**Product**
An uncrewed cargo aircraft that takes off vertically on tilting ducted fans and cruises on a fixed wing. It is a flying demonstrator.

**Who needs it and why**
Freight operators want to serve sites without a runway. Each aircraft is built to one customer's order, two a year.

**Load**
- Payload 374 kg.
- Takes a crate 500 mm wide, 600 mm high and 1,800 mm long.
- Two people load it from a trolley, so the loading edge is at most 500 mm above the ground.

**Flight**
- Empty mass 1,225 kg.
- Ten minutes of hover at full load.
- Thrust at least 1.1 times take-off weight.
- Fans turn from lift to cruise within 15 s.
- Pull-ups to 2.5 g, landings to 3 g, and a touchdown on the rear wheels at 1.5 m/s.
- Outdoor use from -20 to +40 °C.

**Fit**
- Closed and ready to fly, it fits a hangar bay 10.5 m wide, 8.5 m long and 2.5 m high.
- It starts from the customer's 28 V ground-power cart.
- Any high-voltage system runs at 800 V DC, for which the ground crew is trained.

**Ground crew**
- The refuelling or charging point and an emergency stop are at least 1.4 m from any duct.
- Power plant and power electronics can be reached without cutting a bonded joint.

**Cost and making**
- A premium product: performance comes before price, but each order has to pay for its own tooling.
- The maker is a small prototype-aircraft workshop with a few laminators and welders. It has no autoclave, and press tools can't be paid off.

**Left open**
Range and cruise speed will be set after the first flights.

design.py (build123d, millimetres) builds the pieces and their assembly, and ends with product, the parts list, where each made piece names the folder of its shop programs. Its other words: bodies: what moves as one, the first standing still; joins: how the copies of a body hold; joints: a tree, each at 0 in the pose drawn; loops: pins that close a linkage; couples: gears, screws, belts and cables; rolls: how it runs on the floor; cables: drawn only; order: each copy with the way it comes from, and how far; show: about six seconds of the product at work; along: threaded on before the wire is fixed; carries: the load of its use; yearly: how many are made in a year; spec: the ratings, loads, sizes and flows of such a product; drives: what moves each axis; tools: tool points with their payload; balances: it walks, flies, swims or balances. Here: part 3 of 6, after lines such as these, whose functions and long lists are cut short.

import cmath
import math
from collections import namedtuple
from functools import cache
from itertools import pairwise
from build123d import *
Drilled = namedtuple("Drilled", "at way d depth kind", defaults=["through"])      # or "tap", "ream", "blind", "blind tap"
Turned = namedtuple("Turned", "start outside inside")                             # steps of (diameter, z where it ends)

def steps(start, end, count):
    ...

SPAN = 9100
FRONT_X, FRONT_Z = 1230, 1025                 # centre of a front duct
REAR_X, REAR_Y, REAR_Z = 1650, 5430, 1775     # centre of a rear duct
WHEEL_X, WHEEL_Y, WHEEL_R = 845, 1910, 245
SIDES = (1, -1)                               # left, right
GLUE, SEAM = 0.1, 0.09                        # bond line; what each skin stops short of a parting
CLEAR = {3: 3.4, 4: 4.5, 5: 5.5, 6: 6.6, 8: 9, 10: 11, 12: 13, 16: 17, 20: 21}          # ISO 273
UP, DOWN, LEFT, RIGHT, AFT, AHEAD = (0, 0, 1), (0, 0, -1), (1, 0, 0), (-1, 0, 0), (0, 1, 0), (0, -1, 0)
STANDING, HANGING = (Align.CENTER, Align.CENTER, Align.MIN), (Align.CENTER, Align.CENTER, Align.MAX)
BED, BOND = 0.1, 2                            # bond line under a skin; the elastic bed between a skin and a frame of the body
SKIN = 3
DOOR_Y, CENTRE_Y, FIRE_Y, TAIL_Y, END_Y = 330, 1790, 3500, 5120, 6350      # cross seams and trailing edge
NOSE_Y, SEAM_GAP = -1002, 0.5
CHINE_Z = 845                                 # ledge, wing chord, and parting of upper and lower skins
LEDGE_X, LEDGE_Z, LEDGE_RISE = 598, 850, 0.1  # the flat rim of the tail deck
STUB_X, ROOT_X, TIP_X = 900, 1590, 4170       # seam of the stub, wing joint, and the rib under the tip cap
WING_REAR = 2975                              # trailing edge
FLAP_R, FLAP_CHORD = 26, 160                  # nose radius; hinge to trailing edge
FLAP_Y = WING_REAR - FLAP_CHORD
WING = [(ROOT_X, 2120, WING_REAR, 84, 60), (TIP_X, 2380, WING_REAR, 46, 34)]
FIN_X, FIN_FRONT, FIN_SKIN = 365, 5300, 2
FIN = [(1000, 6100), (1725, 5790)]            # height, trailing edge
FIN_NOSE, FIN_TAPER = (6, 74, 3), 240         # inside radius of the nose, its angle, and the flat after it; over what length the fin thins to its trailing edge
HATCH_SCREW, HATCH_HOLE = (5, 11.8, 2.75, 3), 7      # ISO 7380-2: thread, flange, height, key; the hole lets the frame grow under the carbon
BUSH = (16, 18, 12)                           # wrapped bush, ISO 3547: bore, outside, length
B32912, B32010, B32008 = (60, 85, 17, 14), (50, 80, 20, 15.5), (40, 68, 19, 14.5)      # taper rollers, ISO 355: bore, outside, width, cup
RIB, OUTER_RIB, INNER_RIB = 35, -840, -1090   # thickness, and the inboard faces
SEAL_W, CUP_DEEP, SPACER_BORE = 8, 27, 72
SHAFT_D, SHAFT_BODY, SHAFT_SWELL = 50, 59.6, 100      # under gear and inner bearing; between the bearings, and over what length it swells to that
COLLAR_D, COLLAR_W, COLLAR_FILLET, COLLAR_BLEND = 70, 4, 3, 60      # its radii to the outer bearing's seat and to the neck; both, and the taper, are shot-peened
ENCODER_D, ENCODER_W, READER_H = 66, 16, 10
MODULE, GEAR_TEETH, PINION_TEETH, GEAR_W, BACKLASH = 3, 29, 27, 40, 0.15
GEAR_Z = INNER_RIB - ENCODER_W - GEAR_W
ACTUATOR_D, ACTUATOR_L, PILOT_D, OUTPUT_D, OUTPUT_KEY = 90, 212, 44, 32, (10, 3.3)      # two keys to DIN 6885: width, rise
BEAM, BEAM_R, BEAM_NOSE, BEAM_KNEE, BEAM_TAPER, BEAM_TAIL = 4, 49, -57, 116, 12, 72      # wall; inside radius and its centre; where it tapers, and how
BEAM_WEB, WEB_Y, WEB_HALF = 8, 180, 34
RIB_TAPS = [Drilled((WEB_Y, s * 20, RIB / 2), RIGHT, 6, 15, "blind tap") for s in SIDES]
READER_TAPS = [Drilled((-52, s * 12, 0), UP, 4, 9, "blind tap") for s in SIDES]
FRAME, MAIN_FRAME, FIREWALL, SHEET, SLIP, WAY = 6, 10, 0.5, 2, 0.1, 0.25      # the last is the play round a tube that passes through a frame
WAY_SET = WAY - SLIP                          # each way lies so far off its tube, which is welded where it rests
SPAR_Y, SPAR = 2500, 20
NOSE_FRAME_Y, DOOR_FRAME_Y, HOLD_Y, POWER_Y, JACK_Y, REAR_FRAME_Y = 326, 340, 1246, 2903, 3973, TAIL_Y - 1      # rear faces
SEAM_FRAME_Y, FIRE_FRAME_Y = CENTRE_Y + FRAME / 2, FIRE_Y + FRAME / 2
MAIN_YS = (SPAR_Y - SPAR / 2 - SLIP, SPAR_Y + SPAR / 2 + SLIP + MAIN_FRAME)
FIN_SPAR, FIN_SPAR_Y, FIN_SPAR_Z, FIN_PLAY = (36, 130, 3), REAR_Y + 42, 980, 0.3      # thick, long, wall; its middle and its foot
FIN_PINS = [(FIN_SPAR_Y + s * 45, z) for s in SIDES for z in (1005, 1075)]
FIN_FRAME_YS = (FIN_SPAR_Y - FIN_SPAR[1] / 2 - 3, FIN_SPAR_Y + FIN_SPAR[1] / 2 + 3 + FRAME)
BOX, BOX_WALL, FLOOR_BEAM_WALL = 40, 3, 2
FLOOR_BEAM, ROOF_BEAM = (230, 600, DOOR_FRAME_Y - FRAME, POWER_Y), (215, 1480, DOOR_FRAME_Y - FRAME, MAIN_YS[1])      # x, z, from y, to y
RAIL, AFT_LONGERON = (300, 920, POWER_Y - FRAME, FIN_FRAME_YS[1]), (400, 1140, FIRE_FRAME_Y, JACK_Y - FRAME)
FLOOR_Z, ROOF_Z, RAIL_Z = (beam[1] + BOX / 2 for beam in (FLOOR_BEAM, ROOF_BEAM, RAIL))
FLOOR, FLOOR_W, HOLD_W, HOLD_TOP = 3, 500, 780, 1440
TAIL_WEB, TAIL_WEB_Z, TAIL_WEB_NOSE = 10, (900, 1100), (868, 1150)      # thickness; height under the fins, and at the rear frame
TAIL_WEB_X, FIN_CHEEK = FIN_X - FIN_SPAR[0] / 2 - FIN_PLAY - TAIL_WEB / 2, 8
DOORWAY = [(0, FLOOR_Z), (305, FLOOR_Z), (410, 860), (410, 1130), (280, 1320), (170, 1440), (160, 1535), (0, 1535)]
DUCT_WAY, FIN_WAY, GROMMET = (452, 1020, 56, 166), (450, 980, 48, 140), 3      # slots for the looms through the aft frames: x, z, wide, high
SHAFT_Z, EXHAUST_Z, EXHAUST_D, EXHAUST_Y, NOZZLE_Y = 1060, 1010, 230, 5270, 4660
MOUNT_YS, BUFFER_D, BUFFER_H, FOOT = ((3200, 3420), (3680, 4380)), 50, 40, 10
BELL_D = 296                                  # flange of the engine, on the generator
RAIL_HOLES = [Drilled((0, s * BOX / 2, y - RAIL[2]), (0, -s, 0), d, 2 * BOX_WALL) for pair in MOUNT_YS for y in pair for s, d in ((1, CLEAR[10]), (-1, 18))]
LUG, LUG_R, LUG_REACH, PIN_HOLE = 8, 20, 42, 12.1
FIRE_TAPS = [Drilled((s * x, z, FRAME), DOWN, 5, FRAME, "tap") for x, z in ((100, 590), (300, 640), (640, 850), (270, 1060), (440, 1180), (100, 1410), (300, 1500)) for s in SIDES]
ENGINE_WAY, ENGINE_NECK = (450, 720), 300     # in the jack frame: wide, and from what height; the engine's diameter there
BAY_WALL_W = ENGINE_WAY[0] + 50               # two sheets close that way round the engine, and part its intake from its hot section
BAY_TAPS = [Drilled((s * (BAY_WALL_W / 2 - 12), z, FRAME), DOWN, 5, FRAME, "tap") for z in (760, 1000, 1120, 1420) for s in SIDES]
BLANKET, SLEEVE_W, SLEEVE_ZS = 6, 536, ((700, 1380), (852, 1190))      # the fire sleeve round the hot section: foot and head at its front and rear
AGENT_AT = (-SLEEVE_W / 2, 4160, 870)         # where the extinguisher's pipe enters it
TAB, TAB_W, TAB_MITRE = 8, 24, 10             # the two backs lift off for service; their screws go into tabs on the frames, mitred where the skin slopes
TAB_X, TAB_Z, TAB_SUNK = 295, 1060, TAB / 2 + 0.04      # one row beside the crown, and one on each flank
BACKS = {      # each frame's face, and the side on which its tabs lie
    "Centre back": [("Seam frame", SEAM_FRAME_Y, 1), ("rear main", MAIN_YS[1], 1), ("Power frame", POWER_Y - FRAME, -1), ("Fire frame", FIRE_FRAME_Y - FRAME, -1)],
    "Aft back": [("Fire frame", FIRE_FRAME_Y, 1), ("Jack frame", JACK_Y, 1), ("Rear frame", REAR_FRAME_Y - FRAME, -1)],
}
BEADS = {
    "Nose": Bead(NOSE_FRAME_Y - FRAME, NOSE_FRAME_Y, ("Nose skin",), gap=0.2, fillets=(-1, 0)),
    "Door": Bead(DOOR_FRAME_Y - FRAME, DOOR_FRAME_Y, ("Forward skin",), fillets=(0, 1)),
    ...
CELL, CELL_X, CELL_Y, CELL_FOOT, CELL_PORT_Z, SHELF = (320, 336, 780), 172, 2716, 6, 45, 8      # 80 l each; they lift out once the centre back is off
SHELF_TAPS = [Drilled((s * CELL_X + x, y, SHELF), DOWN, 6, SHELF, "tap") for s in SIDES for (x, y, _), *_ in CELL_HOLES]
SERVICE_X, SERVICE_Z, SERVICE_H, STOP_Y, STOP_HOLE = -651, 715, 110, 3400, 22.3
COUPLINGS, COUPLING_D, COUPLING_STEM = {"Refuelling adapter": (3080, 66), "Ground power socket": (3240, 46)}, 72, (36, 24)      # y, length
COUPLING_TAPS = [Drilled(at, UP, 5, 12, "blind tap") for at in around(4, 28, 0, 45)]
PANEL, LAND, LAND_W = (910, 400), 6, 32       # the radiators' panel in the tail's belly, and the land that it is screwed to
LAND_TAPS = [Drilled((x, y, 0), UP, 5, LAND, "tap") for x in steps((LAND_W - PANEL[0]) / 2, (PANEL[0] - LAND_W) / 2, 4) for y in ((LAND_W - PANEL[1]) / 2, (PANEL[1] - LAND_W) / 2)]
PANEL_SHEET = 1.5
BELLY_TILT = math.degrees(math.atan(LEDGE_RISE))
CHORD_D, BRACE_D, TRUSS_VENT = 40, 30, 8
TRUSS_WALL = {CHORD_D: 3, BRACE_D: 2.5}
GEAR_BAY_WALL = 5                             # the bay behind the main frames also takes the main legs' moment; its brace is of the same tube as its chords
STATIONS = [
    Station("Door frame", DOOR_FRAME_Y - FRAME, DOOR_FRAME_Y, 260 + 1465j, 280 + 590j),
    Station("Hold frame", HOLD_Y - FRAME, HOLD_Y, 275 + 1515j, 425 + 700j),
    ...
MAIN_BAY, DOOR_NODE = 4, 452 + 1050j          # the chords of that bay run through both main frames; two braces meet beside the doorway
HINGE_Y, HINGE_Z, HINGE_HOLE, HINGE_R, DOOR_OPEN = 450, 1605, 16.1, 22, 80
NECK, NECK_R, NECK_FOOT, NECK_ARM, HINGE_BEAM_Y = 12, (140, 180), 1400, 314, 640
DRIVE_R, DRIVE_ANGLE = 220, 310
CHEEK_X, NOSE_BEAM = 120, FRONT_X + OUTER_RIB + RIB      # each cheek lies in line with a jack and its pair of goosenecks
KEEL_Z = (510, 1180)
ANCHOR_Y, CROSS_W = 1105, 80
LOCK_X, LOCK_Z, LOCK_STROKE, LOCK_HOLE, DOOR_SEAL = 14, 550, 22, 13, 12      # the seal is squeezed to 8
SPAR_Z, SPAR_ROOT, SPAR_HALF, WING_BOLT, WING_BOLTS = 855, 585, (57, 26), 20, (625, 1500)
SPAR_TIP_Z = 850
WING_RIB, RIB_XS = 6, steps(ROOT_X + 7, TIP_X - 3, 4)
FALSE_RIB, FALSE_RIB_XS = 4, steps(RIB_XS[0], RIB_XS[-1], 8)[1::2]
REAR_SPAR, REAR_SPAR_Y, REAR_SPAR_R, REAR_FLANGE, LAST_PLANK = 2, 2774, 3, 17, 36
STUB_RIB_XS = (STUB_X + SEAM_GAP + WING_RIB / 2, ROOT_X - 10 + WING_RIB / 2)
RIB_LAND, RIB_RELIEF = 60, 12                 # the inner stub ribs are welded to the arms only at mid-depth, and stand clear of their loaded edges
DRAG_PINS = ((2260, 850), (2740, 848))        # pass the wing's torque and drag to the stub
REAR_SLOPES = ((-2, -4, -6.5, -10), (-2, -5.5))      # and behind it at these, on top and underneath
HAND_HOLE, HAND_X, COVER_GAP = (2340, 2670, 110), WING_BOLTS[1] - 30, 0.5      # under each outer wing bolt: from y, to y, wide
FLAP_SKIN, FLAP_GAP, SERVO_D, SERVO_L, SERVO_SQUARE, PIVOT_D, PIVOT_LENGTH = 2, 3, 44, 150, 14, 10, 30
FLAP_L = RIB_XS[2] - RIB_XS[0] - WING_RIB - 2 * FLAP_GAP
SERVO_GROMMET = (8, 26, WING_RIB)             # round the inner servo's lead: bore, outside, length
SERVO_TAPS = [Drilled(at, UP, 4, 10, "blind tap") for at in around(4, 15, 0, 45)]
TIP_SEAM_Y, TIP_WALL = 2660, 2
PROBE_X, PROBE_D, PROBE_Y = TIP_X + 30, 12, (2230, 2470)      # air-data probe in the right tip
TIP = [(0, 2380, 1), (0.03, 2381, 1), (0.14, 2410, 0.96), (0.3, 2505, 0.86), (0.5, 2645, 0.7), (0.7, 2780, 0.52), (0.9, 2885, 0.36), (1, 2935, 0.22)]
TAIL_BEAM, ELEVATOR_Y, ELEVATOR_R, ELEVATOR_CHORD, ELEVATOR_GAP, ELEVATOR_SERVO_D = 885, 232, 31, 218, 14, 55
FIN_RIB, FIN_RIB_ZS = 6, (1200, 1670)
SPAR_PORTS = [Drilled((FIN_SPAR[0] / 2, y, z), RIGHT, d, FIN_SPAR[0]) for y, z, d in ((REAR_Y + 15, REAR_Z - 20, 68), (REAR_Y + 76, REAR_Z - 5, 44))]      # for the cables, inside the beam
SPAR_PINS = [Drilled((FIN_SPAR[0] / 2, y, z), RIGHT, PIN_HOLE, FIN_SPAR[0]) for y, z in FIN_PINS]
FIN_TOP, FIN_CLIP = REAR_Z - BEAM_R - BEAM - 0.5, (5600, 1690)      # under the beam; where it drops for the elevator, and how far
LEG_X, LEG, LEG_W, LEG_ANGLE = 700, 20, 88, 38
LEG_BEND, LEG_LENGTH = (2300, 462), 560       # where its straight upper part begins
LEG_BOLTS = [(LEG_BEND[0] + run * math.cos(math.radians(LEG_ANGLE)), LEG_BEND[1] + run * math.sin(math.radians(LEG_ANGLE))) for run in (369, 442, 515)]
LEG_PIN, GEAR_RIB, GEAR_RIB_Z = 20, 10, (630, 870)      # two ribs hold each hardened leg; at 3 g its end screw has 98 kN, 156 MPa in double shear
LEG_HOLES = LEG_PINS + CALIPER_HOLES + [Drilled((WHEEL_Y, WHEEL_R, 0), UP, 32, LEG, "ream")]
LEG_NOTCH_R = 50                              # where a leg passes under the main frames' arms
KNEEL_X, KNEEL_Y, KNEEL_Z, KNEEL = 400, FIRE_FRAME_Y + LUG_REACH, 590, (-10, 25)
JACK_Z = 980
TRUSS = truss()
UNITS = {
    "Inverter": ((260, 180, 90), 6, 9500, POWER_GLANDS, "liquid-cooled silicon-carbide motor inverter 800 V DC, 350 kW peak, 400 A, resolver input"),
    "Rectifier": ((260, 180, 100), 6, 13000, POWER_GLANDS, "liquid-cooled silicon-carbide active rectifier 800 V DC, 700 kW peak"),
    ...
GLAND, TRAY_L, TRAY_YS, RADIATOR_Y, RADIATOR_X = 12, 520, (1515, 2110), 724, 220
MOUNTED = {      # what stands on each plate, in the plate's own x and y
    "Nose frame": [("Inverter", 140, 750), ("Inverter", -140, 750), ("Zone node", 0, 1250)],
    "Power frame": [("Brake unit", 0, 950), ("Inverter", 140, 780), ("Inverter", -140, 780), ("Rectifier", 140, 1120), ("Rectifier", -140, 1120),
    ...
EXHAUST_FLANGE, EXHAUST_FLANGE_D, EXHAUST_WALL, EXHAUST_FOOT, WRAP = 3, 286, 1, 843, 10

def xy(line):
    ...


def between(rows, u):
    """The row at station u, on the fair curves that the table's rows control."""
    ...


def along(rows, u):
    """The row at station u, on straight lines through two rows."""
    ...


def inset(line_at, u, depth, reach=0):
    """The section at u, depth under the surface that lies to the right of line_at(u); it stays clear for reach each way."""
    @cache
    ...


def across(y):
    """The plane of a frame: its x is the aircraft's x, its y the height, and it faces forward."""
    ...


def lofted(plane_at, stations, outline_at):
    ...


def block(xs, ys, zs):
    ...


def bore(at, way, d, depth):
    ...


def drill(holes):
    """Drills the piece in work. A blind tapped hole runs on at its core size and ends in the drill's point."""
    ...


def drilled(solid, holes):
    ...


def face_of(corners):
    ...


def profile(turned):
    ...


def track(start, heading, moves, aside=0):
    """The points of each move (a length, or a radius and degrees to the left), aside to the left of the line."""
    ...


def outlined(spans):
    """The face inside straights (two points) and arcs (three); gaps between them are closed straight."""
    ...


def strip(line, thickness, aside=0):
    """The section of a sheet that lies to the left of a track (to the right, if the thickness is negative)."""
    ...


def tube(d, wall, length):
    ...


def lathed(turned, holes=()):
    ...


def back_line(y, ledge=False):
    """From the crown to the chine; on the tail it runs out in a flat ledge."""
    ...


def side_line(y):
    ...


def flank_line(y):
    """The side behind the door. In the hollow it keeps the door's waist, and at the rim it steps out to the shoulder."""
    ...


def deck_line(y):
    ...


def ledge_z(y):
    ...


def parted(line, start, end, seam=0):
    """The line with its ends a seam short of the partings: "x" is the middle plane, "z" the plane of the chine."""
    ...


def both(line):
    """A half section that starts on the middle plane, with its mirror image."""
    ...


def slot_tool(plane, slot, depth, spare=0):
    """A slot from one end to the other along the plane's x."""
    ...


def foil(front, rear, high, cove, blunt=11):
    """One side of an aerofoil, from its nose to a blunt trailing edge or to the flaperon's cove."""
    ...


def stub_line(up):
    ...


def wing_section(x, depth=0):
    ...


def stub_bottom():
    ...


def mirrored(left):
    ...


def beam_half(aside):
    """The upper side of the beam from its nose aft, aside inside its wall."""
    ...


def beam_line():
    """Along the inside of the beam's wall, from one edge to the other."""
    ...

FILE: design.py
def output_tap():
    return [Drilled((0, 0, GEAR_Z + 1 - INNER_RIB - RIB), UP, 8, 22, "blind tap")]


def make_tilt_output():
    end = GEAR_Z - INNER_RIB - RIB
    with BuildPart() as output:
        revolve(profile(Turned(end + 1, [(OUTPUT_D, end + GEAR_W), (38, 30)], [(0, 30)])), Axis.Z)
        add([block((s * 10, s * (OUTPUT_D / 2 + OUTPUT_KEY[1] - 0.3)), (-OUTPUT_KEY[0] / 2, OUTPUT_KEY[0] / 2), (end + 4, end + GEAR_W - 4)) for s in SIDES])
        drill(output_tap())
    return output.part


def make_encoder_ring():
    return lathed(Turned(0, [(ENCODER_D, ENCODER_W - 2), (60, ENCODER_W)], [(SHAFT_D, ENCODER_W)]))


def make_encoder_reader():
    with BuildPart() as reader:
        add(block((-62, -30), (-18, 18), (-READER_H, 0)))
        Cylinder(ENCODER_D / 2 + 1, 2 * READER_H, mode=Mode.SUBTRACT)
        drill([Drilled(at, DOWN, CLEAR[4], READER_H) for at, *_ in READER_TAPS])
    return reader.part


def make_shaft_seal():
    """As sold: larger than its bore, and with its lip smaller than the shaft."""
    return lathed(Turned(0, [(B32912[1] + 0.2, SEAL_W)], [(B32912[1] - 6, SEAL_W - 3), (COLLAR_D - 0.8, SEAL_W)]))


def beam(half, ways=()):
    """A D-nose of rolled sheet; z along it, x aft of the tilt axis."""
    with BuildPart() as skin:
        extrude(strip(beam_line(), -BEAM), amount=half, both=True)
        if ways:
            add(ways, mode=Mode.SUBTRACT)
    return skin.part


def beam_web(half, duct_x, ports):
    """Closes the beam behind; x along it."""
    with BuildPart() as web:
        with BuildSketch():
            Rectangle(2 * half, 2 * WEB_HALF)
            with Locations([(s * (duct_x + z + RIB / 2), at[1]) for s in SIDES for z in (OUTER_RIB, INNER_RIB) for at, *_ in RIB_TAPS]):
                Circle(CLEAR[6] / 2, mode=Mode.SUBTRACT)
            for x, w, h in ports:
                with Locations((x, 0)):
                    SlotOverall(w, h, mode=Mode.SUBTRACT)
        extrude(amount=BEAM_WEB)
    return web.part


# ================================================================ frames: x as the aircraft's, y up
def skin_section(rear, thickness, gap=BOND):
    """What a frame may fill of the body."""
    half = inset(flank_line if DOOR_Y < rear <= SEAM_FRAME_Y else side_line, rear - thickness / 2, SKIN + gap, thickness / 2)
    return face_of(xy(both(parted(half, "x", "x"))[1:][::-1])) & Rectangle(2 * (STUB_X + SEAM_GAP), 4000, mode=Mode.PRIVATE)


def deck_section(rear, gap=BOND):
    floor = belly_z(rear)
    half = [p for p in inset(deck_line, rear - FRAME / 2, SKIN + gap, FRAME / 2)[:-1] if p.imag > floor + 12]
    return face_of(xy(both([*half, complex(half[-1].real, floor)])[::-1]))


def frame_room(name, gap=BOND):
    front, rear, skins, *_ = BEADS[name]
    return deck_section(rear, gap) if "Tail deck" in skins else skin_section(rear, rear - front, gap)


def height_at(line, u):
    return next((a + (b - a) * (u - a.real) / (b - a).real).imag for a, b in pairwise(line) if min(a.real, b.real) <= u < max(a.real, b.real))


def window(x, z, w, h=None, r=None):
    """An opening, and its twin if it is off the middle."""
    with BuildSketch() as opening:
        with Locations(list(dict.fromkeys([(x, z), (-x, z)]))):
            if h is None:
                Circle(w / 2)
            elif r is None:
                SlotOverall(max(w, h), min(w, h), rotation=90 * (h > w))
            else:
                RectangleRounded(w, h, r) if r else Rectangle(w, h)
    return opening.sketch


def ways(*beams):
    return [window(x, z + WAY_SET, BOX + 2 * WAY, BOX + 2 * WAY, 0) for x, z, *_ in beams]


def screw_holes(host):
    """For the units that stand on a plate."""
    spots = [(x + at[0], y + at[1], d) for name, x, y in MOUNTED[host] for at, _, d, *_ in unit_taps(name)]
    return [Pos(x, y) * Face(Wire.make_circle(CLEAR[d] / 2)) for x, y, d in spots]


def behind_units(host):
    """An opening behind each unit, between its screws."""
    return [Pos(x, y) * window(0, 0, w - 60, h - 24, 15) for name, x, y in MOUNTED[host] for w, h, _ in [UNITS[name][0]]]


def vents(frame):
    """Into the truss's tubes that end on a frame; the fire frame stays shut."""
    ends = [member.start if STATIONS[member.bay - 1].frame == frame else member.end for member in TRUSS.values() if frame in (STATIONS[member.bay + k].frame for k in (-1, 0))]
    return [window(p.real, p.imag, TRUSS_VENT) for k, p in enumerate(ends) if p and all(abs(p - other) > 2 * TRUSS_VENT for other in ends[:k])]


def plate(outline, thickness, openings):
    with BuildPart() as cut:
        with BuildSketch():
            add(outline)
            add(openings, mode=Mode.SUBTRACT)
        extrude(amount=thickness)
    return cut.part


def hold():
    return window(0, (FLOOR_Z + HOLD_TOP) / 2, HOLD_W, HOLD_TOP - FLOOR_Z, 120)


def make_nose_frame():
    return plate(frame_room("Nose"), FRAME,
                 [window(295, 1040, 310, 340, 60), window(62, 1030, 76, 290), window(0, 1420, 168, 90, 20), window(215, 1320, 140), window(345, 770, 100, 130), window(235, 585, 110),
                  window(205, 1480, 90, 120), window(100, 490, 150, 44),
                  *screw_holes("Nose frame"), *behind_units("Nose frame"),
                  *(window(LOCK_X + at[0], LOCK_Z, 12) for at, *_ in lock_taps())])


def make_door_frame():
    doorway = face_of(xy(both([complex(*corner) for corner in DOORWAY])[1:]))
    return plate(frame_room("Door"), FRAME,
                 [doorway.fillet_2d(25, [v for v in doorway.vertices() if abs(v.X) > 1]), *ways(FLOOR_BEAM, ROOF_BEAM), *vents("Door frame"), window(0, LOCK_Z + 2, 2 * LOCK_X + LUG + 4, 2 * LUG_R + 14, 0),
                  *(window(LOCK_X + at[0], LOCK_Z + at[1], CLEAR[d]) for at, _, d, *_ in lock_taps())])


def make_door_seal():
    return plate(skin_section(DOOR_Y, 0, 8), DOOR_SEAL, [skin_section(DOOR_Y, 0, 26)])


def ring_frame(station, openings):
    return plate(skin_section(station.rear, FRAME), FRAME, [hold(), *ways(FLOOR_BEAM, ROOF_BEAM), *vents(station.frame), *openings])


def make_hold_frame():
    return ring_frame(STATIONS[1], [window(0, 1618, 520, 176), window(0, 500, 380, 150), window(478, 890, 90, 220)])


def make_seam_frame():
    return ring_frame(STATIONS[2], [window(0, 1628, 560, 196), window(0, 500, 320, 150), window(485, 890, 100, 270), window(340, 1520, 100), window(465, 1170, 56, 220), window(610, 840, 90, 50)])


def stub_height(x, up):
    return up * min(up * height_at(inset(stub_line(up), x, SKIN + 1.5 * BED), y) for y in (MAIN_YS[0] - MAIN_FRAME, SPAR_Y, MAIN_YS[1]))


def make_main_frame():
    """Two of them hold the wing spars between their arms."""
    xs = steps(STUB_X + SEAM_GAP, ROOT_X - 10, 24)
    arm = face_of([(x, stub_height(x, -1)) for x in xs] + [(x, stub_height(x, 1)) for x in xs[::-1]])
    with BuildSketch() as outline:
        add(frame_room("Main"))
        add([arm, mirror(arm, Plane.YZ, mode=Mode.PRIVATE)])
    nodes = [window(p.real, p.imag + WAY_SET, CHORD_D + 2 * WAY) for p in (STATIONS[3].upper, STATIONS[3].lower)]
    openings = [window(0, 1220, 840, 440, 120), window(0, 1612, 540, 164), window(0, 495, 360, 120), window(0, 740, 440, 180), window(405, 720, 270, 190), window(365, 1515, 90),
                window(495, 1110, 70, 190), window(LEG_X + 25, 600, 110, 220, LEG_NOTCH_R), window(820, SPAR_Z + 5, 120, 70),
                *(window(x, SPAR_Z, 110, 0.36 * (stub_height(x, 1) - stub_height(x, -1))) for x in (1050, 1200, 1350))]
    return drilled(plate(outline.sketch, MAIN_FRAME, [*openings, *nodes, *ways(FLOOR_BEAM, ROOF_BEAM), *(window(x, SPAR_Z, WING_BOLT + 0.4) for x in WING_BOLTS)]), hand_taps())


def make_power_frame():
    return plate(frame_room("Power"), FRAME,
                 [*ways(FLOOR_BEAM, RAIL), *vents("Power frame"), window(0, 1566, 580, 188), window(312, 1360, 180, 200), window(0, 625, 360, 90), window(395, 630, 240, 130),
                  window(595, 790, 90, 130), window(470, 950, 230, 150), window(175, 950, 130, 110), window(790, 865, 130, 64), window(175, 530, 170, 44), *screw_holes("Power frame"), *behind_units("Power frame")])

def fire_openings():
    return [*ways(RAIL), window(*DUCT_WAY)]


def make_fire_frame():
    return drilled(plate(frame_room("Fire"), FRAME,
                         [*fire_openings(), window(0, 1000, 480, 760, 120), window(0, 1500, 520, 130), window(345, 1320, 150, 270), window(540, 790, 150, 210), window(305, 775, 80, 200),
                          window(345, 1035, 100, 150)]), FIRE_TAPS)


def make_firewall():
    """Notched for the tabs of the centre back, and open round what is welded to the frame behind it."""
    tabs = [window(tab.position.X, tab.position.Z, 2 * TAB_W) for (frame, s, _), (tab, *_) in back_tabs("Centre back").items() if frame == "Fire frame" and s > 0]
    tubes = [window(end.real, end.imag, *((d + 22, d + 46) if name.startswith("Brace") else (d + 18,))) for name, (d, bay, _, end) in TRUSS.items() if bay == MAIN_BAY + 1]
    return plate(frame_room("Fire", BOND + 1), FIREWALL,
                 [*fire_openings(), *tubes, *tabs, window(0, SHAFT_Z, BELL_D + 4), *(window(*at[:2], CLEAR[5]) for at, *_ in FIRE_TAPS[::2]),
                  Pos(SERVICE_X + FRAME / 2 - 30, SERVICE_Z) * window(0, 0, 80, SERVICE_H + 14, 5)])


def bay_wall(low, high):
    outline = skin_section(JACK_Y - FRAME, FIREWALL) & window(0, (low + high) / 2, BAY_WALL_W, high - low, 0)
    return plate(outline, FIREWALL, [window(0, SHAFT_Z, ENGINE_NECK + 4), *(window(*at[:2], CLEAR[5]) for at, *_ in BAY_TAPS[::2])])


def make_lower_bay_wall():
    return bay_wall(ENGINE_WAY[1] - 25, SHAFT_Z)


def make_upper_bay_wall():
    return bay_wall(SHAFT_Z, 1600)


def make_fire_sleeve():
    """From the jack frame to the rear frame, slit for the engine's feet."""
    sole = RAIL_Z + BUFFER_H
    with BuildPart() as sleeve:
        for wall, mode in ((0, Mode.ADD), (BLANKET, Mode.SUBTRACT)):
            loft([across(y) * window(0, (foot + head) / 2, SLEEVE_W - 2 * wall, head - foot - 2 * wall, 110 - wall)
                  for y, (foot, head) in zip((JACK_Y + GLUE, REAR_FRAME_Y - FRAME - GLUE), SLEEVE_ZS)], ruled=True, mode=mode)
        add(block((-SLEEVE_W, SLEEVE_W), (MOUNT_YS[1][1] - 27, MOUNT_YS[1][1] + 27), (sole - 2, sole + FOOT + 2)), mode=Mode.SUBTRACT)
        drill([Drilled(AGENT_AT, LEFT, 9, 2 * BLANKET)])
    return sleeve.part


def member_lie(name, s=1, node=0j):
    """The frame of a truss's tube, with z along it; its length; and how far its ends are mitred."""
    _, bay, start, end = TRUSS[name]
    ys = STATIONS[bay - 1].front if name == "Main chord" else STATIONS[bay - 1].rear, STATIONS[bay].front
    start, end = (Vector(s * (p + node).real, y, (p + node).imag) for p, y in zip((start, end), ys))
    way = (end - start).normalized()
    aside = Vector(AFT) - way * way.Y
    return Plane(start, x_dir=aside if aside.length > 1e-6 else LEFT, z_dir=way).location, (end - start).length, math.degrees(math.acos(way.Y))


def member_wall(name):
    return GEAR_BAY_WALL if TRUSS[name].bay == MAIN_BAY else TRUSS_WALL[TRUSS[name].d]


def make_truss_tube(name):
    d, (_, length, mitre) = TRUSS[name].d, member_lie(name)
    with BuildPart() as member:
        with Locations((0, 0, -d)):
            add(tube(d, member_wall(name), length + 2 * d))
        for z, keep in ((0, Keep.TOP), (length, Keep.BOTTOM)):
            split(bisect_by=Plane((0, 0, z), z_dir=heading(Rot(0, mitre, 0))), keep=keep)
    return member.part


def make_service_plate():
    """x aft, y up."""
    front, rear = POWER_Y, FIRE_FRAME_Y - FRAME
    holes = [(STOP_Y, SERVICE_Z, STOP_HOLE), (front + 65, SERVICE_Z, 60), *((y, SERVICE_Z, COUPLING_STEM[0] + 1) for y, _ in COUPLINGS.values()),
             *((y + at[0], SERVICE_Z + at[1], CLEAR[5]) for y, _ in COUPLINGS.values() for at, *_ in COUPLING_TAPS)]
    return plate(Pos((front + rear) / 2, SERVICE_Z) * window(0, 0, rear - front, SERVICE_H, 0), FRAME, [Pos(y, z) * window(0, 0, d) for y, z, d in holes])


def make_grommet():
    *_, w, h = DUCT_WAY
    return plate(window(0, 0, w, h), FRAME, [window(0, 0, w - 2 * GROMMET, h - 2 * GROMMET)])


@cache
def back_tabs(name):
    """For each tab: its seat under the middle of one plank of the back, its mitre, and the side of its frame."""
    tabs = {}
    for frame, face, way in BACKS[name]:
        middles = [(a + b) / 2 for a, b in pairwise(back_line(face))]
        planks = [min(range(len(middles)), key=off) for off in (lambda k: abs(middles[k].real - TAB_X), lambda k: abs(middles[k].imag - TAB_Z))]
        for s, plank in ((s, plank) for s in SIDES for plank in planks):
            corner = lambda y, k: (lambda p: Vector(s * p.real, y, p.imag))(inset(back_line, y, SKIN)[plank + k])
            middle = lambda y: (corner(y, 0) + corner(y, 1)) / 2
            y = face + way * TAB_W / 2
            side = (corner(y, 1) - corner(y, 0)) * s
            plane = Plane(middle(y), x_dir=side, z_dir=side.cross(middle(y + 10) - middle(y - 10)))
            slope = plane.z_dir.Y / plane.y_dir.Y
            mitre = math.copysign(TAB_MITRE, slope) * (abs(math.degrees(slope)) > TAB_MITRE / 2)
            reach = TAB_W / 2 + TAB / 2 * abs(slope - math.tan(math.radians(mitre))) - TAB_W / 2 / plane.y_dir.Y
            tabs[frame, s, plank] = plane.location * Pos(0, way * reach + TAB_SUNK * slope, 0), mitre, way
    return tabs


def tab_tap():
    return [Drilled((0, 0, TAB / 2), DOWN, HATCH_SCREW[0], TAB, "tap")]


def make_square_tab(mitre=0):
    lean = TAB / 2 * math.tan(math.radians(mitre))
    with BuildPart() as tab:
        with BuildSketch(Plane.YZ):
            Polygon((lean - TAB_W / 2, -TAB / 2), (TAB_W / 2, -TAB / 2), (TAB_W / 2, TAB / 2), (-lean - TAB_W / 2, TAB / 2), align=None)
        extrude(amount=TAB_W / 2, both=True)
        drill(tab_tap())
    return tab.part


def make_mitred_tab():
    return make_square_tab(TAB_MITRE)


def web_ways():
    return window(TAIL_WEB_X, sum(TAIL_WEB_Z) / 2 - WAY_SET, TAIL_WEB + 2 * WAY, TAIL_WEB_Z[1] - TAIL_WEB_Z[0] + 2 * WAY, 0)


def make_tail_web():
    """x aft, y up. It carries the moment of the fins forward to the chords."""
    knee, end = FIN_FRAME_YS[0] - FRAME - 10, FIN_FRAME_YS[1] - FRAME
    lower, upper = ([(REAR_FRAME_Y, nose), (knee, z), (end, z)] for nose, z in zip(TAIL_WEB_NOSE, TAIL_WEB_Z))
    return drilled(plate(face_of(lower + upper[::-1]), TAIL_WEB, [Pos(REAR_FRAME_Y + 120, sum(TAIL_WEB_NOSE) / 2) * window(0, 0, 130)]), fin_pin_holes(TAIL_WEB))


def fin_pin_holes(thickness):
    return [Drilled((*at, 0), UP, PIN_HOLE, thickness) for at in FIN_PINS]


def make_fin_cheek():
    """Between the fin frames; x aft, y up."""
    front, rear = FIN_FRAME_YS[0], FIN_FRAME_YS[1] - FRAME
    return drilled(block((front, rear), (FIN_SPAR_Z, TAIL_WEB_Z[1]), (0, FIN_CHEEK)), fin_pin_holes(FIN_CHEEK))


def make_jack_frame():
    """Open above, for the engine."""
    wide, foot = ENGINE_WAY
    return drilled(plate(frame_room("Jack"), FRAME, [*fire_openings(), *vents("Jack frame"), window(0, foot + 500, wide, 1000, 100),
                                                     *(hole.mirror(Plane.YZ) for hole in screw_holes("Jack frame"))]), BAY_TAPS)


def make_rear_frame():
    """Open above, for the exhaust."""
    return plate(frame_room("Rear"), FRAME, [*fire_openings(), window(0, 1200, 460, 640, 100)])


def belly_z(y):
    """The upper face of the tail's flat panel."""
    return ledge_z(y) - (SKIN + BED) / math.cos(math.radians(BELLY_TILT))


def fin_frame(rear, openings):
    return plate(deck_section(rear), FRAME, [window(RAIL[0], RAIL[1] - BOX / 2 - WAY_SET, BOX + 2 * WAY, 2 * BOX + 2 * WAY, 0), window(*FIN_WAY), *openings])


def make_front_fin_frame():
    return fin_frame(FIN_FRAME_YS[0], [window(FIN_X + 12, 935, 48), window(0, 1025, 460, 170), web_ways()])


def make_rear_fin_frame():
    return fin_frame(FIN_FRAME_YS[1], [window(FIN_X + 2, 935, 36), window(205, 1030, 130), *screw_holes("Rear fin frame")])


def box_tube(w, length, holes=(), wall=BOX_WALL):
    with BuildPart() as beam:
        with BuildSketch():
            RectangleRounded(w, BOX, 1)
            Rectangle(w - 2 * wall, BOX - 2 * wall, mode=Mode.SUBTRACT)
        extrude(amount=length)
        if holes:
            drill(holes)
    return beam.part


def make_longeron():
    return box_tube(BOX, FLOOR_BEAM[3] - FLOOR_BEAM[2], wall=FLOOR_BEAM_WALL)


def make_roof_longeron():
    return box_tube(BOX, ROOF_BEAM[3] - ROOF_BEAM[2])


def make_engine_rail():
    return box_tube(BOX, RAIL[3] - RAIL[2], RAIL_HOLES)


def make_aft_longeron():
    return box_tube(CROSS_W, AFT_LONGERON[3] - AFT_LONGERON[2])


def make_anchor_beam():
    return box_tube(CROSS_W, 2 * ROOF_BEAM[0] - BOX)


def make_hinge_beam():
    return box_tube(CROSS_W, 2 * ROOF_BEAM[0] + BOX)


def make_sill_beam():
    return box_tube(CROSS_W, 2 * FLOOR_BEAM[0] - BOX)


def lug_hole(d=PIN_HOLE):
    return [Drilled((0, 0, 0), UP, d, LUG)]


def lug(corners, r=LUG_R, d=PIN_HOLE):
    """About its eye, with its base toward -x and y up."""
    with BuildPart() as eye:
        with BuildSketch():
            add(face_of(corners))
            Circle(r)
        extrude(amount=LUG)
        drill(lug_hole(d))
    return eye.part


def make_lug(d=PIN_HOLE):
    return lug([(-LUG_REACH, -LUG_R), (0, -LUG_R), (0, LUG_R), (-LUG_REACH, LUG_R)], d=d)


def make_lock_tongue():
    return make_lug(LOCK_HOLE)


def post_lug(z, head, d=PIN_HOLE):
    """It runs up its frame to the aft longeron, and is so deep there."""
    top = AFT_LONGERON[1] - BOX / 2 - z
    return lug([(-LUG_REACH, -LUG_R), (0, -LUG_R), (13, 0), (13, 60), (head - LUG_REACH, top), (-LUG_REACH, top)], d=d)


def make_leg_lug():
    return post_lug(KNEEL_Z, 30, HINGE_HOLE)


def make_jack_lug():
    return post_lug(JACK_Z, 50)


def make_hinge_lug():
    """From the door frame to the hinge beam."""
    front, beam, sole = DOOR_FRAME_Y - HINGE_Y, HINGE_BEAM_Y - HINGE_Y, ROOF_Z - HINGE_Z
    return lug([(front, -66), (0, -56), (beam - 30, sole), (beam, sole), (beam, sole + BOX), (beam + CROSS_W, sole + BOX), (beam + CROSS_W, sole + BOX + 15), (0, HINGE_R - 2), (front, -2)],
               HINGE_R, HINGE_HOLE)


def polar(r, angle):
    return xy([cmath.rect(r, math.radians(angle))])[0]


def neck_holes():
    return [Drilled((0, 0, 0), UP, BUSH[1], NECK, "ream"), Drilled((*polar(DRIVE_R, DRIVE_ANGLE), 0), UP, PIN_HOLE, NECK)]


def make_gooseneck():
    """About the hinge; x aft, y up."""
    foot, (inner, outer) = NOSE_FRAME_Y - HINGE_Y, NECK_R
    with BuildPart() as neck:
        with BuildSketch():
            with BuildLine():
                heel = (foot, -math.sqrt(inner ** 2 - foot ** 2))
                RadiusArc(heel, polar(inner, NECK_ARM), -inner)
                Line(polar(inner, NECK_ARM), polar(outer + 20, NECK_ARM))
                RadiusArc(polar(outer + 20, NECK_ARM), (foot, NECK_FOOT - HINGE_Z), 1.6 * outer)
                Line((foot, NECK_FOOT - HINGE_Z), heel)
            make_face()
            with Locations(polar(DRIVE_R / 2, DRIVE_ANGLE)):
                SlotCenterToCenter(DRIVE_R, 2 * HINGE_R, rotation=DRIVE_ANGLE)
        extrude(amount=NECK)
        drill(neck_holes())
    return neck.part


def beam_way():
    upper = beam_half(-BEAM - SLIP)
    return outlined(upper + [[p.conjugate() for p in span[::-1]] for span in upper[::-1]])


def make_nose_cheek():
    """About the tilt axis; x aft, y up. The beam passes through it."""
    back, top = NOSE_FRAME_Y - FRAME, 1540 - FRONT_Z
    return plate(face_of([(back, -135), (back, top), (back - 60, top), (-100, 110), (-150, 45), (-150, -45), (-90, -100)]), FRAME,
                 [beam_way(), *(Pos(x, y) * Face(Wire.make_circle(r)) for x, y, r in ((195, 0, 45), (195, 200, 85), (40, 135, 42), (255, 375, 36)))])


def make_nose_keel():
    """About the tilt axis, as the cheeks. It carries the pull of the locks up to the beam."""
    back, (foot, top) = NOSE_FRAME_Y - FRAME, (z - FRONT_Z for z in KEEL_Z)
    return plate(face_of([(back, foot), (back, top), (-90, 90), (-140, 40), (-140, -40), (-90, -90), (60, -150), (back - 60, foot)]), FRAME,
                 [beam_way(), *(Pos(x, y) * Face(Wire.make_circle(r)) for x, y, r in ((195, 0, 45), (215, -170, 55), (260, -320, 28)))])


def make_nose_beam():
    return beam(NOSE_BEAM)


def make_nose_beam_web():
    return beam_web(NOSE_BEAM, FRONT_X, [(0, 150, 48)])


def tray(host, length):
    return plate(window(0, 0, 2 * ROOF_BEAM[0] + BOX, length, 10), SHEET, screw_holes(host) + board_holes(host))


def make_avionics_tray():
    return tray("Avionics tray", TRAY_L)


def make_supply_tray():
    return tray("Supply tray", TRAY_L)


def make_tank_shelf():
    return drilled(plate(window(0, 0, 2 * CELL_X + CELL[0] + 10, CELL[1] + 10, 10), SHELF, [window(x, 0, w, CELL[1] - 60, 20) for x, w in ((115, 170), (285, 50))]), SHELF_TAPS)


def make_cargo_floor():
    """With tie-down holes between the frames."""
    length = MAIN_YS[0] - MAIN_FRAME - DOOR_FRAME_Y - 10
    return plate(window(0, 0, FLOOR_W, length, 10), FLOOR, [window(170, y, 25) for y in steps(100 - length / 2, length / 2 - 100, 7)])


def belly_plane():
    return Plane((0, TAIL_Y, belly_z(TAIL_Y)), x_dir=LEFT, z_dir=UP).rotated((BELLY_TILT, 0, 0))


def make_tail_belly():
    """y aft from its front edge."""
    length = (END_Y - TAIL_Y) / math.cos(math.radians(BELLY_TILT))
    return plate(Pos(0, length / 2) * window(0, 0, 2 * LEDGE_X, length, 5), SKIN, [window(0, EXHAUST_Y - TAIL_Y, EXHAUST_D + 2 * WRAP + 20), window(0, RADIATOR_Y, *PANEL, 10)])


def make_panel_land():
    return drilled(plate(window(0, 0, *(size + 40 for size in PANEL), 20), LAND, [window(0, 0, *(size - 2 * LAND_W for size in PANEL), 10)]), LAND_TAPS)


def make_radiator_panel():
    """The radiators blow down through its openings."""
    return plate(window(0, 0, *(size - 4 * SEAM_GAP for size in PANEL), 9), PANEL_SHEET,
                 [*behind_units("Radiator panel"), *screw_holes("Radiator panel"), *(Pos(at) * Face(Wire.make_circle(CLEAR[5] / 2)) for at, *_ in LAND_TAPS)])


# ================================================================ wing: a rib's x is aft and its y up
@cache
def make_wing_skin_left():
    return lofted(Plane.YZ.offset, [ROOT_X + 1, TIP_X - GLUE], lambda x: wing_section(x) + wing_section(x, SKIN)[::-1])


def make_wing_skin_right():
    return mirrored(make_wing_skin_left())


def rear_spar_line():
    """Along the inside of the channel, from its upper edge round the web; its flanges lie on the skin's last planks."""
    (high, low), inside = (-slopes[-1] for slopes in REAR_SLOPES), wing_section(TIP_X, SKIN + BED + REAR_SPAR)
    foot, head = (complex(REAR_SPAR_Y + REAR_SPAR, height_at(plank, REAR_SPAR_Y + REAR_SPAR)) for plank in (inside[:2], inside[-2:]))
    upper, lower = (REAR_SPAR_R * math.tan(math.radians(45 + slope / 2)) for slope in (high, low))
    start = head + cmath.rect(REAR_FLANGE + upper, math.radians(-high))
    return xy([start])[0], 180 - high, [REAR_FLANGE, (REAR_SPAR_R, 90 + high), abs(head - foot) - upper - lower, (REAR_SPAR_R, 90 + low), REAR_FLANGE]


def make_rear_spar():
    with BuildPart() as spar:
        extrude(strip(rear_spar_line(), -REAR_SPAR), amount=RIB_XS[2] - RIB_XS[0] - WING_RIB - 2 * GLUE)
    return spar.part


def spar_edges(x):
    _, middle, half = along([(ROOT_X, SPAR_Z, SPAR_HALF[0]), (TIP_X, SPAR_TIP_Z, SPAR_HALF[1])], max(x, ROOT_X))
    half = SPAR_HALF[1] if x == SPAR_ROOT else half
    return middle - half, middle + half


def spar_holes():
    return [Drilled((x, SPAR_Z, 0), UP, WING_BOLT + 0.2, SPAR) for x in WING_BOLTS]


def make_wing_spar():
    xs = (SPAR_ROOT, WING_BOLTS[1] - 100, ROOT_X, TIP_X)
    with BuildPart() as spar:
        with BuildSketch():
            Polygon(*((x, spar_edges(x)[0]) for x in xs), *((x, spar_edges(x)[1]) for x in xs[::-1]), align=None)
            for start, end in pairwise(steps(RIB_XS[0], RIB_XS[-1], 8)):
                for x in steps(start + 57, end - 57, 2):
                    low, high = spar_edges(x)
                    with Locations((x, (low + high) / 2)):
                        SlotOverall(84, 0.45 * (high - low), mode=Mode.SUBTRACT)
        extrude(amount=SPAR)
        drill(spar_holes())
    return spar.part


def pivot_hole(x, y, thickness):
    return [Drilled((x, y, 0), UP, PIVOT_D + 0.03, thickness, "ream")]


def servo_holes(x, y):
    return [Pos(x + at[0], y + at[1]) * Face(Wire.make_circle(CLEAR[4] / 2)) for at, *_ in SERVO_TAPS]


def drag_holes(play):
    return [Drilled((*at, 0), UP, PIVOT_D + play, WING_RIB) for at in DRAG_PINS]


def rib_holes(number):
    return {1: drag_holes(0.05), 3: pivot_hole(FLAP_Y, CHINE_Z, WING_RIB)}.get(number, [])


def wing_rib(x, thickness, number=0):
    """Numbers 1 and 5 carry a servo, and 3 the flaperons' pivot; the others end at the rear spar."""
    low, high = spar_edges(x - thickness / 2)
    with BuildPart() as rib:
        with BuildSketch():
            add(face_of(xy(wing_section(x + thickness / 2, SKIN + BED)[::-1])))
            if number % 2:
                with Locations((FLAP_Y - 30, CHINE_Z)):
                    SlotCenterToCenter(60, SERVO_D)
            else:
                with Locations((REAR_SPAR_Y - GLUE, CHINE_Z)):
                    Rectangle(FLAP_CHORD, FLAP_CHORD, align=(Align.MIN, Align.CENTER), mode=Mode.SUBTRACT)
            with Locations((SPAR_Y, (low + high) / 2)):
                Rectangle(SPAR + 2 * GLUE, high - low + 2 * GLUE, mode=Mode.SUBTRACT)
            with Locations((2610, CHINE_Z + 6)):
                SlotOverall(150, 0.62 * (high - low), mode=Mode.SUBTRACT)
            nose = along(WING, x)[1] + (170 if number == 1 else 70)
            if SPAR_Y - 30 - nose > 0.7 * (high - low):
                with Locations(((nose + SPAR_Y - 30) / 2, CHINE_Z + 9)):
                    SlotOverall(SPAR_Y - 30 - nose, 0.62 * (high - low), mode=Mode.SUBTRACT)
            if number in (1, 5):
                add([*servo_holes(FLAP_Y, CHINE_Z), Pos(FLAP_Y, CHINE_Z) * Face(Wire.make_circle(5))], mode=Mode.SUBTRACT)
        extrude(amount=thickness)
        if rib_holes(number):
            drill(rib_holes(number))
    return rib.part


def make_wing_rib(number):
    return wing_rib(RIB_XS[number - 1], WING_RIB, number)


def make_false_rib(number):
    return wing_rib(FALSE_RIB_XS[number - 1], FALSE_RIB)


def stub_section(x, ys):
    top, bottom = (parted(inset(stub_line(up), x, SKIN + 1.5 * BED, WING_RIB / 2), "z", "z") for up in (1, -1))
    return face_of(xy(top + bottom[1:-1])[::-1]) & Pos(sum(ys) / 2, CHINE_Z) * Rectangle(ys[1] - ys[0], 400, mode=Mode.PRIVATE)


def rib_reliefs(y):
    """Above and below the land with which a stub rib meets a main frame's face."""
    return [Pos(y, SPAR_Z + up * (RIB_LAND / 2 + 100)) * window(0, 0, 2 * RIB_RELIEF, 200) for up in SIDES]


def make_stub_nose_rib():
    face = MAIN_YS[0] - MAIN_FRAME
    return plate(stub_section(STUB_RIB_XS[0], (2070, face)), WING_RIB, [Pos(2300, CHINE_Z + 12) * window(0, 0, 290, 110), *rib_reliefs(face)])


def make_stub_rear_rib():
    face = MAIN_YS[1]
    return plate(stub_section(STUB_RIB_XS[0], (face, 3150)), WING_RIB, [Pos(2705, CHINE_Z + 12) * window(0, 0, 300, 100), Pos(3010, CHINE_Z) * window(0, 0, 140, 40), *rib_reliefs(face)])


def make_stub_end_rib():
    """The spar passes through it, and the drag pins enter it."""
    ways = [Pos(SPAR_Y, SPAR_Z) * window(0, 0, SPAR + 1, 2 * SPAR_HALF[0] + 1, 0), Pos(2380, CHINE_Z + 10) * window(0, 0, 150, 76), Pos(2620, CHINE_Z + 6) * window(0, 0, 150, 66),
            Pos(FLAP_Y, CHINE_Z) * window(0, 0, SERVO_GROMMET[1])]
    return drilled(plate(stub_section(STUB_RIB_XS[1], (2150, 2900)), WING_RIB, ways), drag_holes(0.1))


def hand_taps():
    """In the lower edge of both arms of a main frame."""
    return [Drilled((s * HAND_X, stub_height(HAND_X, -1) - 1, MAIN_FRAME / 2), AFT, 4, 13, "blind tap") for s in SIDES]


def hand_screws():
    return [Drilled((HAND_X, rear - MAIN_FRAME / 2, stub_height(HAND_X, -1) - SKIN - 2.8), UP, CLEAR[4], SKIN + 4) for rear in MAIN_YS]


def hand_hole(spare=0):
    return slot_tool(Plane((HAND_X, 0, CHINE_Z - 100), x_dir=AFT, z_dir=UP), HAND_HOLE, 80, spare)


@cache
def make_hand_cover_left():
    """It lies on the arms of the main frames, with a flat boss at each screw."""
    with BuildPart() as cover:
        add(stub_bottom() & hand_hole(-COVER_GAP), clean=False)
        add([bore(at, UP, 10, stub_height(HAND_X - 5, -1) - at[2] - 0.02) for at, *_ in hand_screws()], clean=False)
        drill(hand_screws())
    return cover.part


def make_hand_cover_right():
    return mirrored(make_hand_cover_left())


def tip_line(x, wall):
    _, front, share = between([(TIP_X + f * (SPAN / 2 - TIP_X), *row) for f, *row in TIP], min(max(x, TIP_X), SPAN / 2))
    sides, lead = [], front + wall * (1 + (front - TIP[0][1]) ** 0.5 / 12)
    for high in (WING[1][3], -WING[1][4]):
        line = foil(TIP[0][1], WING_REAR, high, False, blunt=5)
        squeeze = lambda p: complex(lead + (p.real - TIP[0][1]) * (WING_REAR - 4 * wall - lead) / (WING_REAR - TIP[0][1]),
                                    CHINE_Z + (p.imag - CHINE_Z) * (share - 1.3 * wall / abs(high)))
        sides += map(squeeze, line[:-1])
    return sides


@cache
def wing_tip():
    with BuildPart() as cap:
        add(lofted(Plane.YZ.offset, steps(TIP_X, SPAN / 2, 10), lambda x: tip_line(x, 0)), clean=False)
        add(lofted(Plane.YZ.offset, steps(TIP_X + TIP_WALL, SPAN / 2 - 12, 10), lambda x: tip_line(x, TIP_WALL)), mode=Mode.SUBTRACT, clean=False)
        add(block((TIP_X - 1, TIP_X + 5), (2550, FLAP_Y + 18), (CHINE_Z - 16, CHINE_Z + 16)), mode=Mode.SUBTRACT, clean=False)
    return cap.part


def tip_half(keep):
    with BuildPart() as half:
        add(wing_tip().split(across(TIP_SEAM_Y), keep), clean=False)
    return half.part


@cache
def make_tip_front_left():
    return tip_half(Keep.TOP)


@cache
def make_tip_rear_left():
    return tip_half(Keep.BOTTOM)


def make_tip_front_right():
    """With a seat for the probe."""
    with BuildPart() as half:
        add(mirrored(make_tip_front_left()), clean=False)
        add(bore((-PROBE_X, TIP[0][1] + 9, CHINE_Z), AFT, PROBE_D + 5, 45), clean=False)
        drill([Drilled((-PROBE_X, PROBE_Y[0], CHINE_Z), AFT, PROBE_D + 0.3, PROBE_Y[1] - PROBE_Y[0])])
    return half.part


def make_air_data_probe():
    length = PROBE_Y[1] - PROBE_Y[0]
    return lathed(Turned(0, [(PROBE_D - 4, 40), (PROBE_D, length)], [(3, 20), (0, length)]))


def make_tip_rear_right():
    return mirrored(make_tip_rear_left())


# ================================================================ control surfaces: z along the hinge, x aft
def teardrop(r, chord):
    """The inside of a sheet that is rolled round the nose and meets itself at the trailing edge."""
    r -= FLAP_SKIN
    lean, side = math.degrees(math.asin(r / chord)), math.sqrt(chord ** 2 - r ** 2) - 0.5
    return xy([chord + cmath.rect(0.5, math.radians(180 - lean))])[0], 180 - lean, [side, (r, 180 + 2 * lean), side]


def surface(r, chord, length):
    with BuildPart() as skin:
        extrude(strip(teardrop(r, chord), -FLAP_SKIN), amount=length)
    return skin.part


def surface_rib(r, chord, driven):
    start, way, (side, nose, _) = teardrop(r, chord)
    spans = track(xy([complex(*start) + cmath.rect(30, math.radians(way))])[0], way, [side - 30, nose, side - 30], GLUE)
    with BuildPart() as rib:
        with BuildSketch():
            add(outlined(spans))
            if driven:
                Rectangle(SERVO_SQUARE + 0.2, SERVO_SQUARE + 0.2, mode=Mode.SUBTRACT)
            else:
                Circle(PIVOT_D / 2 + 0.15, mode=Mode.SUBTRACT)
        extrude(amount=WING_RIB)
    return rib.part


def make_flaperon():
    return surface(FLAP_R, FLAP_CHORD, FLAP_L)


def make_flaperon_drive_rib():
    return surface_rib(FLAP_R, FLAP_CHORD, True)


def make_flaperon_pivot_rib():
    return surface_rib(FLAP_R, FLAP_CHORD, False)


def elevator_length():
    return 2 * (TAIL_BEAM - WING_RIB) - ELEVATOR_GAP - FLAP_GAP


def make_elevator():
    return surface(ELEVATOR_R, ELEVATOR_CHORD, elevator_length())


def make_elevator_drive_rib():
    return surface_rib(ELEVATOR_R, ELEVATOR_CHORD, True)


def make_elevator_pivot_rib():
    return surface_rib(ELEVATOR_R, ELEVATOR_CHORD, False)


def make_elevator_bracket():
    base = WEB_Y + BEAM_WEB - ELEVATOR_Y
    with BuildPart() as bracket:
        with BuildSketch():
            with Locations((base, 0)):
                Rectangle(-base, 2 * ELEVATOR_R, align=(Align.MIN, Align.CENTER))
            Circle(ELEVATOR_R)
            add(servo_holes(0, 0), mode=Mode.SUBTRACT)
        extrude(amount=WING_RIB)
        drill(pivot_hole(0, 0, WING_RIB))
    return bracket.part


def make_servo(d=SERVO_D):
    return lathed(Turned(0, [(d, SERVO_L)], [(0, SERVO_L - 20), (20.06, SERVO_L)]), SERVO_TAPS)

def make_servo_output():
    with BuildPart() as output:
        revolve(profile(Turned(SERVO_L - 20, [(20, SERVO_L + 2)], [(0, SERVO_L + 2)])), Axis.Z)
        with Locations((0, 0, SERVO_L + 2)):
            Box(SERVO_SQUARE, SERVO_SQUARE, WING_RIB + 4, align=STANDING)
    return output.part


# ================================================================ fins and tail beam
def fin_line():
    """Along the inside of a fin's left skin, from its nose to behind the spar; x across, y aft."""
    r, angle, flat = FIN_NOSE
    rest = math.radians(90 - angle)
    sweep = (FIN_SPAR[0] / 2 + BED - SEAM - r * math.cos(rest) - flat * math.sin(rest)) / (1 - math.cos(rest))
    return (SEAM, FIN_FRONT + FIN_SKIN), 0, [(r, angle), flat, (sweep, 90 - angle), 1000]


def fin_rear(z):
    return along(FIN, z)[1]


def fin_taper(aside):
    """The flat side that runs out to the trailing edge, aside outside its inner face. Its z points outward."""
    (low, foot), (high, head) = FIN
    edge, slope = Vector(0, head - foot, high - low), Vector(SEAM - FIN_SPAR[0] / 2 - BED, FIN_TAPER, 0)
    return Plane((SEAM, foot, low), x_dir=edge, z_dir=slope.cross(edge)).offset(aside)


def fin_outline():
    """From the side, as (y, z): along the deck, up the trailing edge, under the elevator and the beam, and up the beam's nose."""
    deck = lambda y: height_at(deck_line(y), FIN_X - FIN_SPAR[0] / 2 - FIN_SKIN) + 1
    heel = fin_rear(deck(fin_rear(deck(FIN[0][1]))))
    nose = [complex(REAR_Y + BEAM_NOSE, REAR_Z) + cmath.rect(REAR_Z - FIN_TOP + 1, math.radians(angle)) for angle in steps(265, 185, 4)]
    return [*((y, deck(y)) for y in steps(FIN_FRONT, heel, 6)[:-1]), (heel, along([row[::-1] for row in FIN], heel)[1]), (fin_rear(FIN_CLIP[1]), FIN_CLIP[1]),
            (FIN_CLIP[0], FIN_TOP), (REAR_Y + BEAM_NOSE, FIN_TOP), *xy(nose), (FIN_FRONT, nose[-1].imag)]


def fin_core(aside):
    """The left half of all that lies within a fin, out to aside beyond its skin's inner face."""
    side = track(*fin_line(), -aside)
    with BuildPart() as core:
        extrude(Pos(0, 0, FIN[0][0] - 50) * outlined([*side, [complex(-1, side[-1][-1].imag), complex(-1, side[0][0].imag)]]), amount=REAR_Z - FIN[0][0] + 50)
        split(bisect_by=fin_taper(aside), keep=Keep.BOTTOM)
    return core.part


@cache
def make_fin_skin_left():
    with BuildPart() as skin:
        with BuildSketch(Plane.YZ.offset(SEAM)):
            Polygon(*fin_outline(), align=None)
        extrude(amount=FIN_SPAR[0])
        add(fin_core(FIN_SKIN), mode=Mode.INTERSECT)
        add(fin_core(0), mode=Mode.SUBTRACT)
    return skin.part


def make_fin_skin_right():
    return mirrored(make_fin_skin_left())


def fin_rib(z):
    """Behind the spar; it is as wide as the fin at its upper face."""
    half, front, rear = FIN_SPAR[0] / 2, FIN_SPAR_Y + FIN_SPAR[1] / 2 + GLUE, fin_rear(z + FIN_RIB)
    side = [(half, front), (half, rear - FIN_TAPER), (half / 5, rear - FIN_TAPER / 5)]
    with BuildPart() as rib:
        with BuildSketch():
            Polygon(*side, *((-x, y) for x, y in side[::-1]), align=None)
        extrude(amount=FIN_RIB)
    return rib.part


def make_fin_root_rib():
    return fin_rib(FIN_RIB_ZS[0])


def make_fin_top_rib():
    return fin_rib(FIN_RIB_ZS[1])


def make_fin_spar():
    """It passes through the floor of the beam, and is welded to it and to its roof."""
    w, h, wall = FIN_SPAR
    with BuildPart() as spar:
        with BuildSketch(Plane((0, FIN_SPAR_Y, FIN_SPAR_Z))):
            RectangleRounded(w, h, 1)
            Rectangle(w - 2 * wall, h - 2 * wall, mode=Mode.SUBTRACT)
        extrude(amount=REAR_Z + BEAM_R - FIN_SPAR_Z)
        drill(SPAR_PORTS + SPAR_PINS)
    return spar.part


def spar_ways():
    """In the floor of the tail beam: their middle aft of the tilt axis and along the beam, their length and width."""
    return [(FIN_SPAR_Y - REAR_Y, s * FIN_X, FIN_SPAR[1] + 2 * WAY, FIN_SPAR[0] + 2 * WAY) for s in SIDES]


def make_tail_beam():
    return beam(TAIL_BEAM, [block((x - w / 2, x + w / 2), (-BEAM_R - 2 * BEAM, 0), (z - h / 2, z + h / 2)) for x, z, w, h in spar_ways()])


def make_tail_beam_web():
    return beam_web(TAIL_BEAM, REAR_X, [(FIN_X + 90, 70, 12)])


# ================================================================ main gear: plates have x aft and y up
def make_main_leg():
    bend, way, axle = complex(*LEG_BEND), cmath.rect(1, math.radians(LEG_ANGLE)), complex(WHEEL_Y, WHEEL_R)
    side, end = 0.5j * LEG_W * way, bend + way * LEG_LENGTH
    with BuildPart() as leg:
        with BuildSketch():
            with BuildLine():
                Line(*xy([bend - side, end - side]))
                ThreePointArc(*xy([end - side, end + way * LEG_W / 2, end + side]))
                Line(*xy([end + side, bend + side]))
                TangentArc(*xy([bend + side, axle + 20 + 44j]), tangent=xy([-way])[0])
                Polyline(*xy([axle + 20 + 44j, axle - 130 + 44j, axle - 130 - 44j, axle + 30 - 44j]))
                TangentArc(*xy([bend - side, axle + 30 - 44j]), tangent=xy([-way])[0])
            make_face()
        extrude(amount=LEG)
        drill(LEG_HOLES)
    return leg.part


def make_gear_rib():
    front, rear = MAIN_YS[1], POWER_Y - FRAME
    return plate(face_of([(front, GEAR_RIB_Z[0]), (rear, GEAR_RIB_Z[0]), (rear, GEAR_RIB_Z[1]), (front, GEAR_RIB_Z[1])]), GEAR_RIB,
                 [Pos(y, z) * Face(Wire.make_circle(d / 2)) for y, z, d in (*((*bolt, LEG_PIN + 0.2) for bolt in LEG_BOLTS), (2815, 735, 110))])
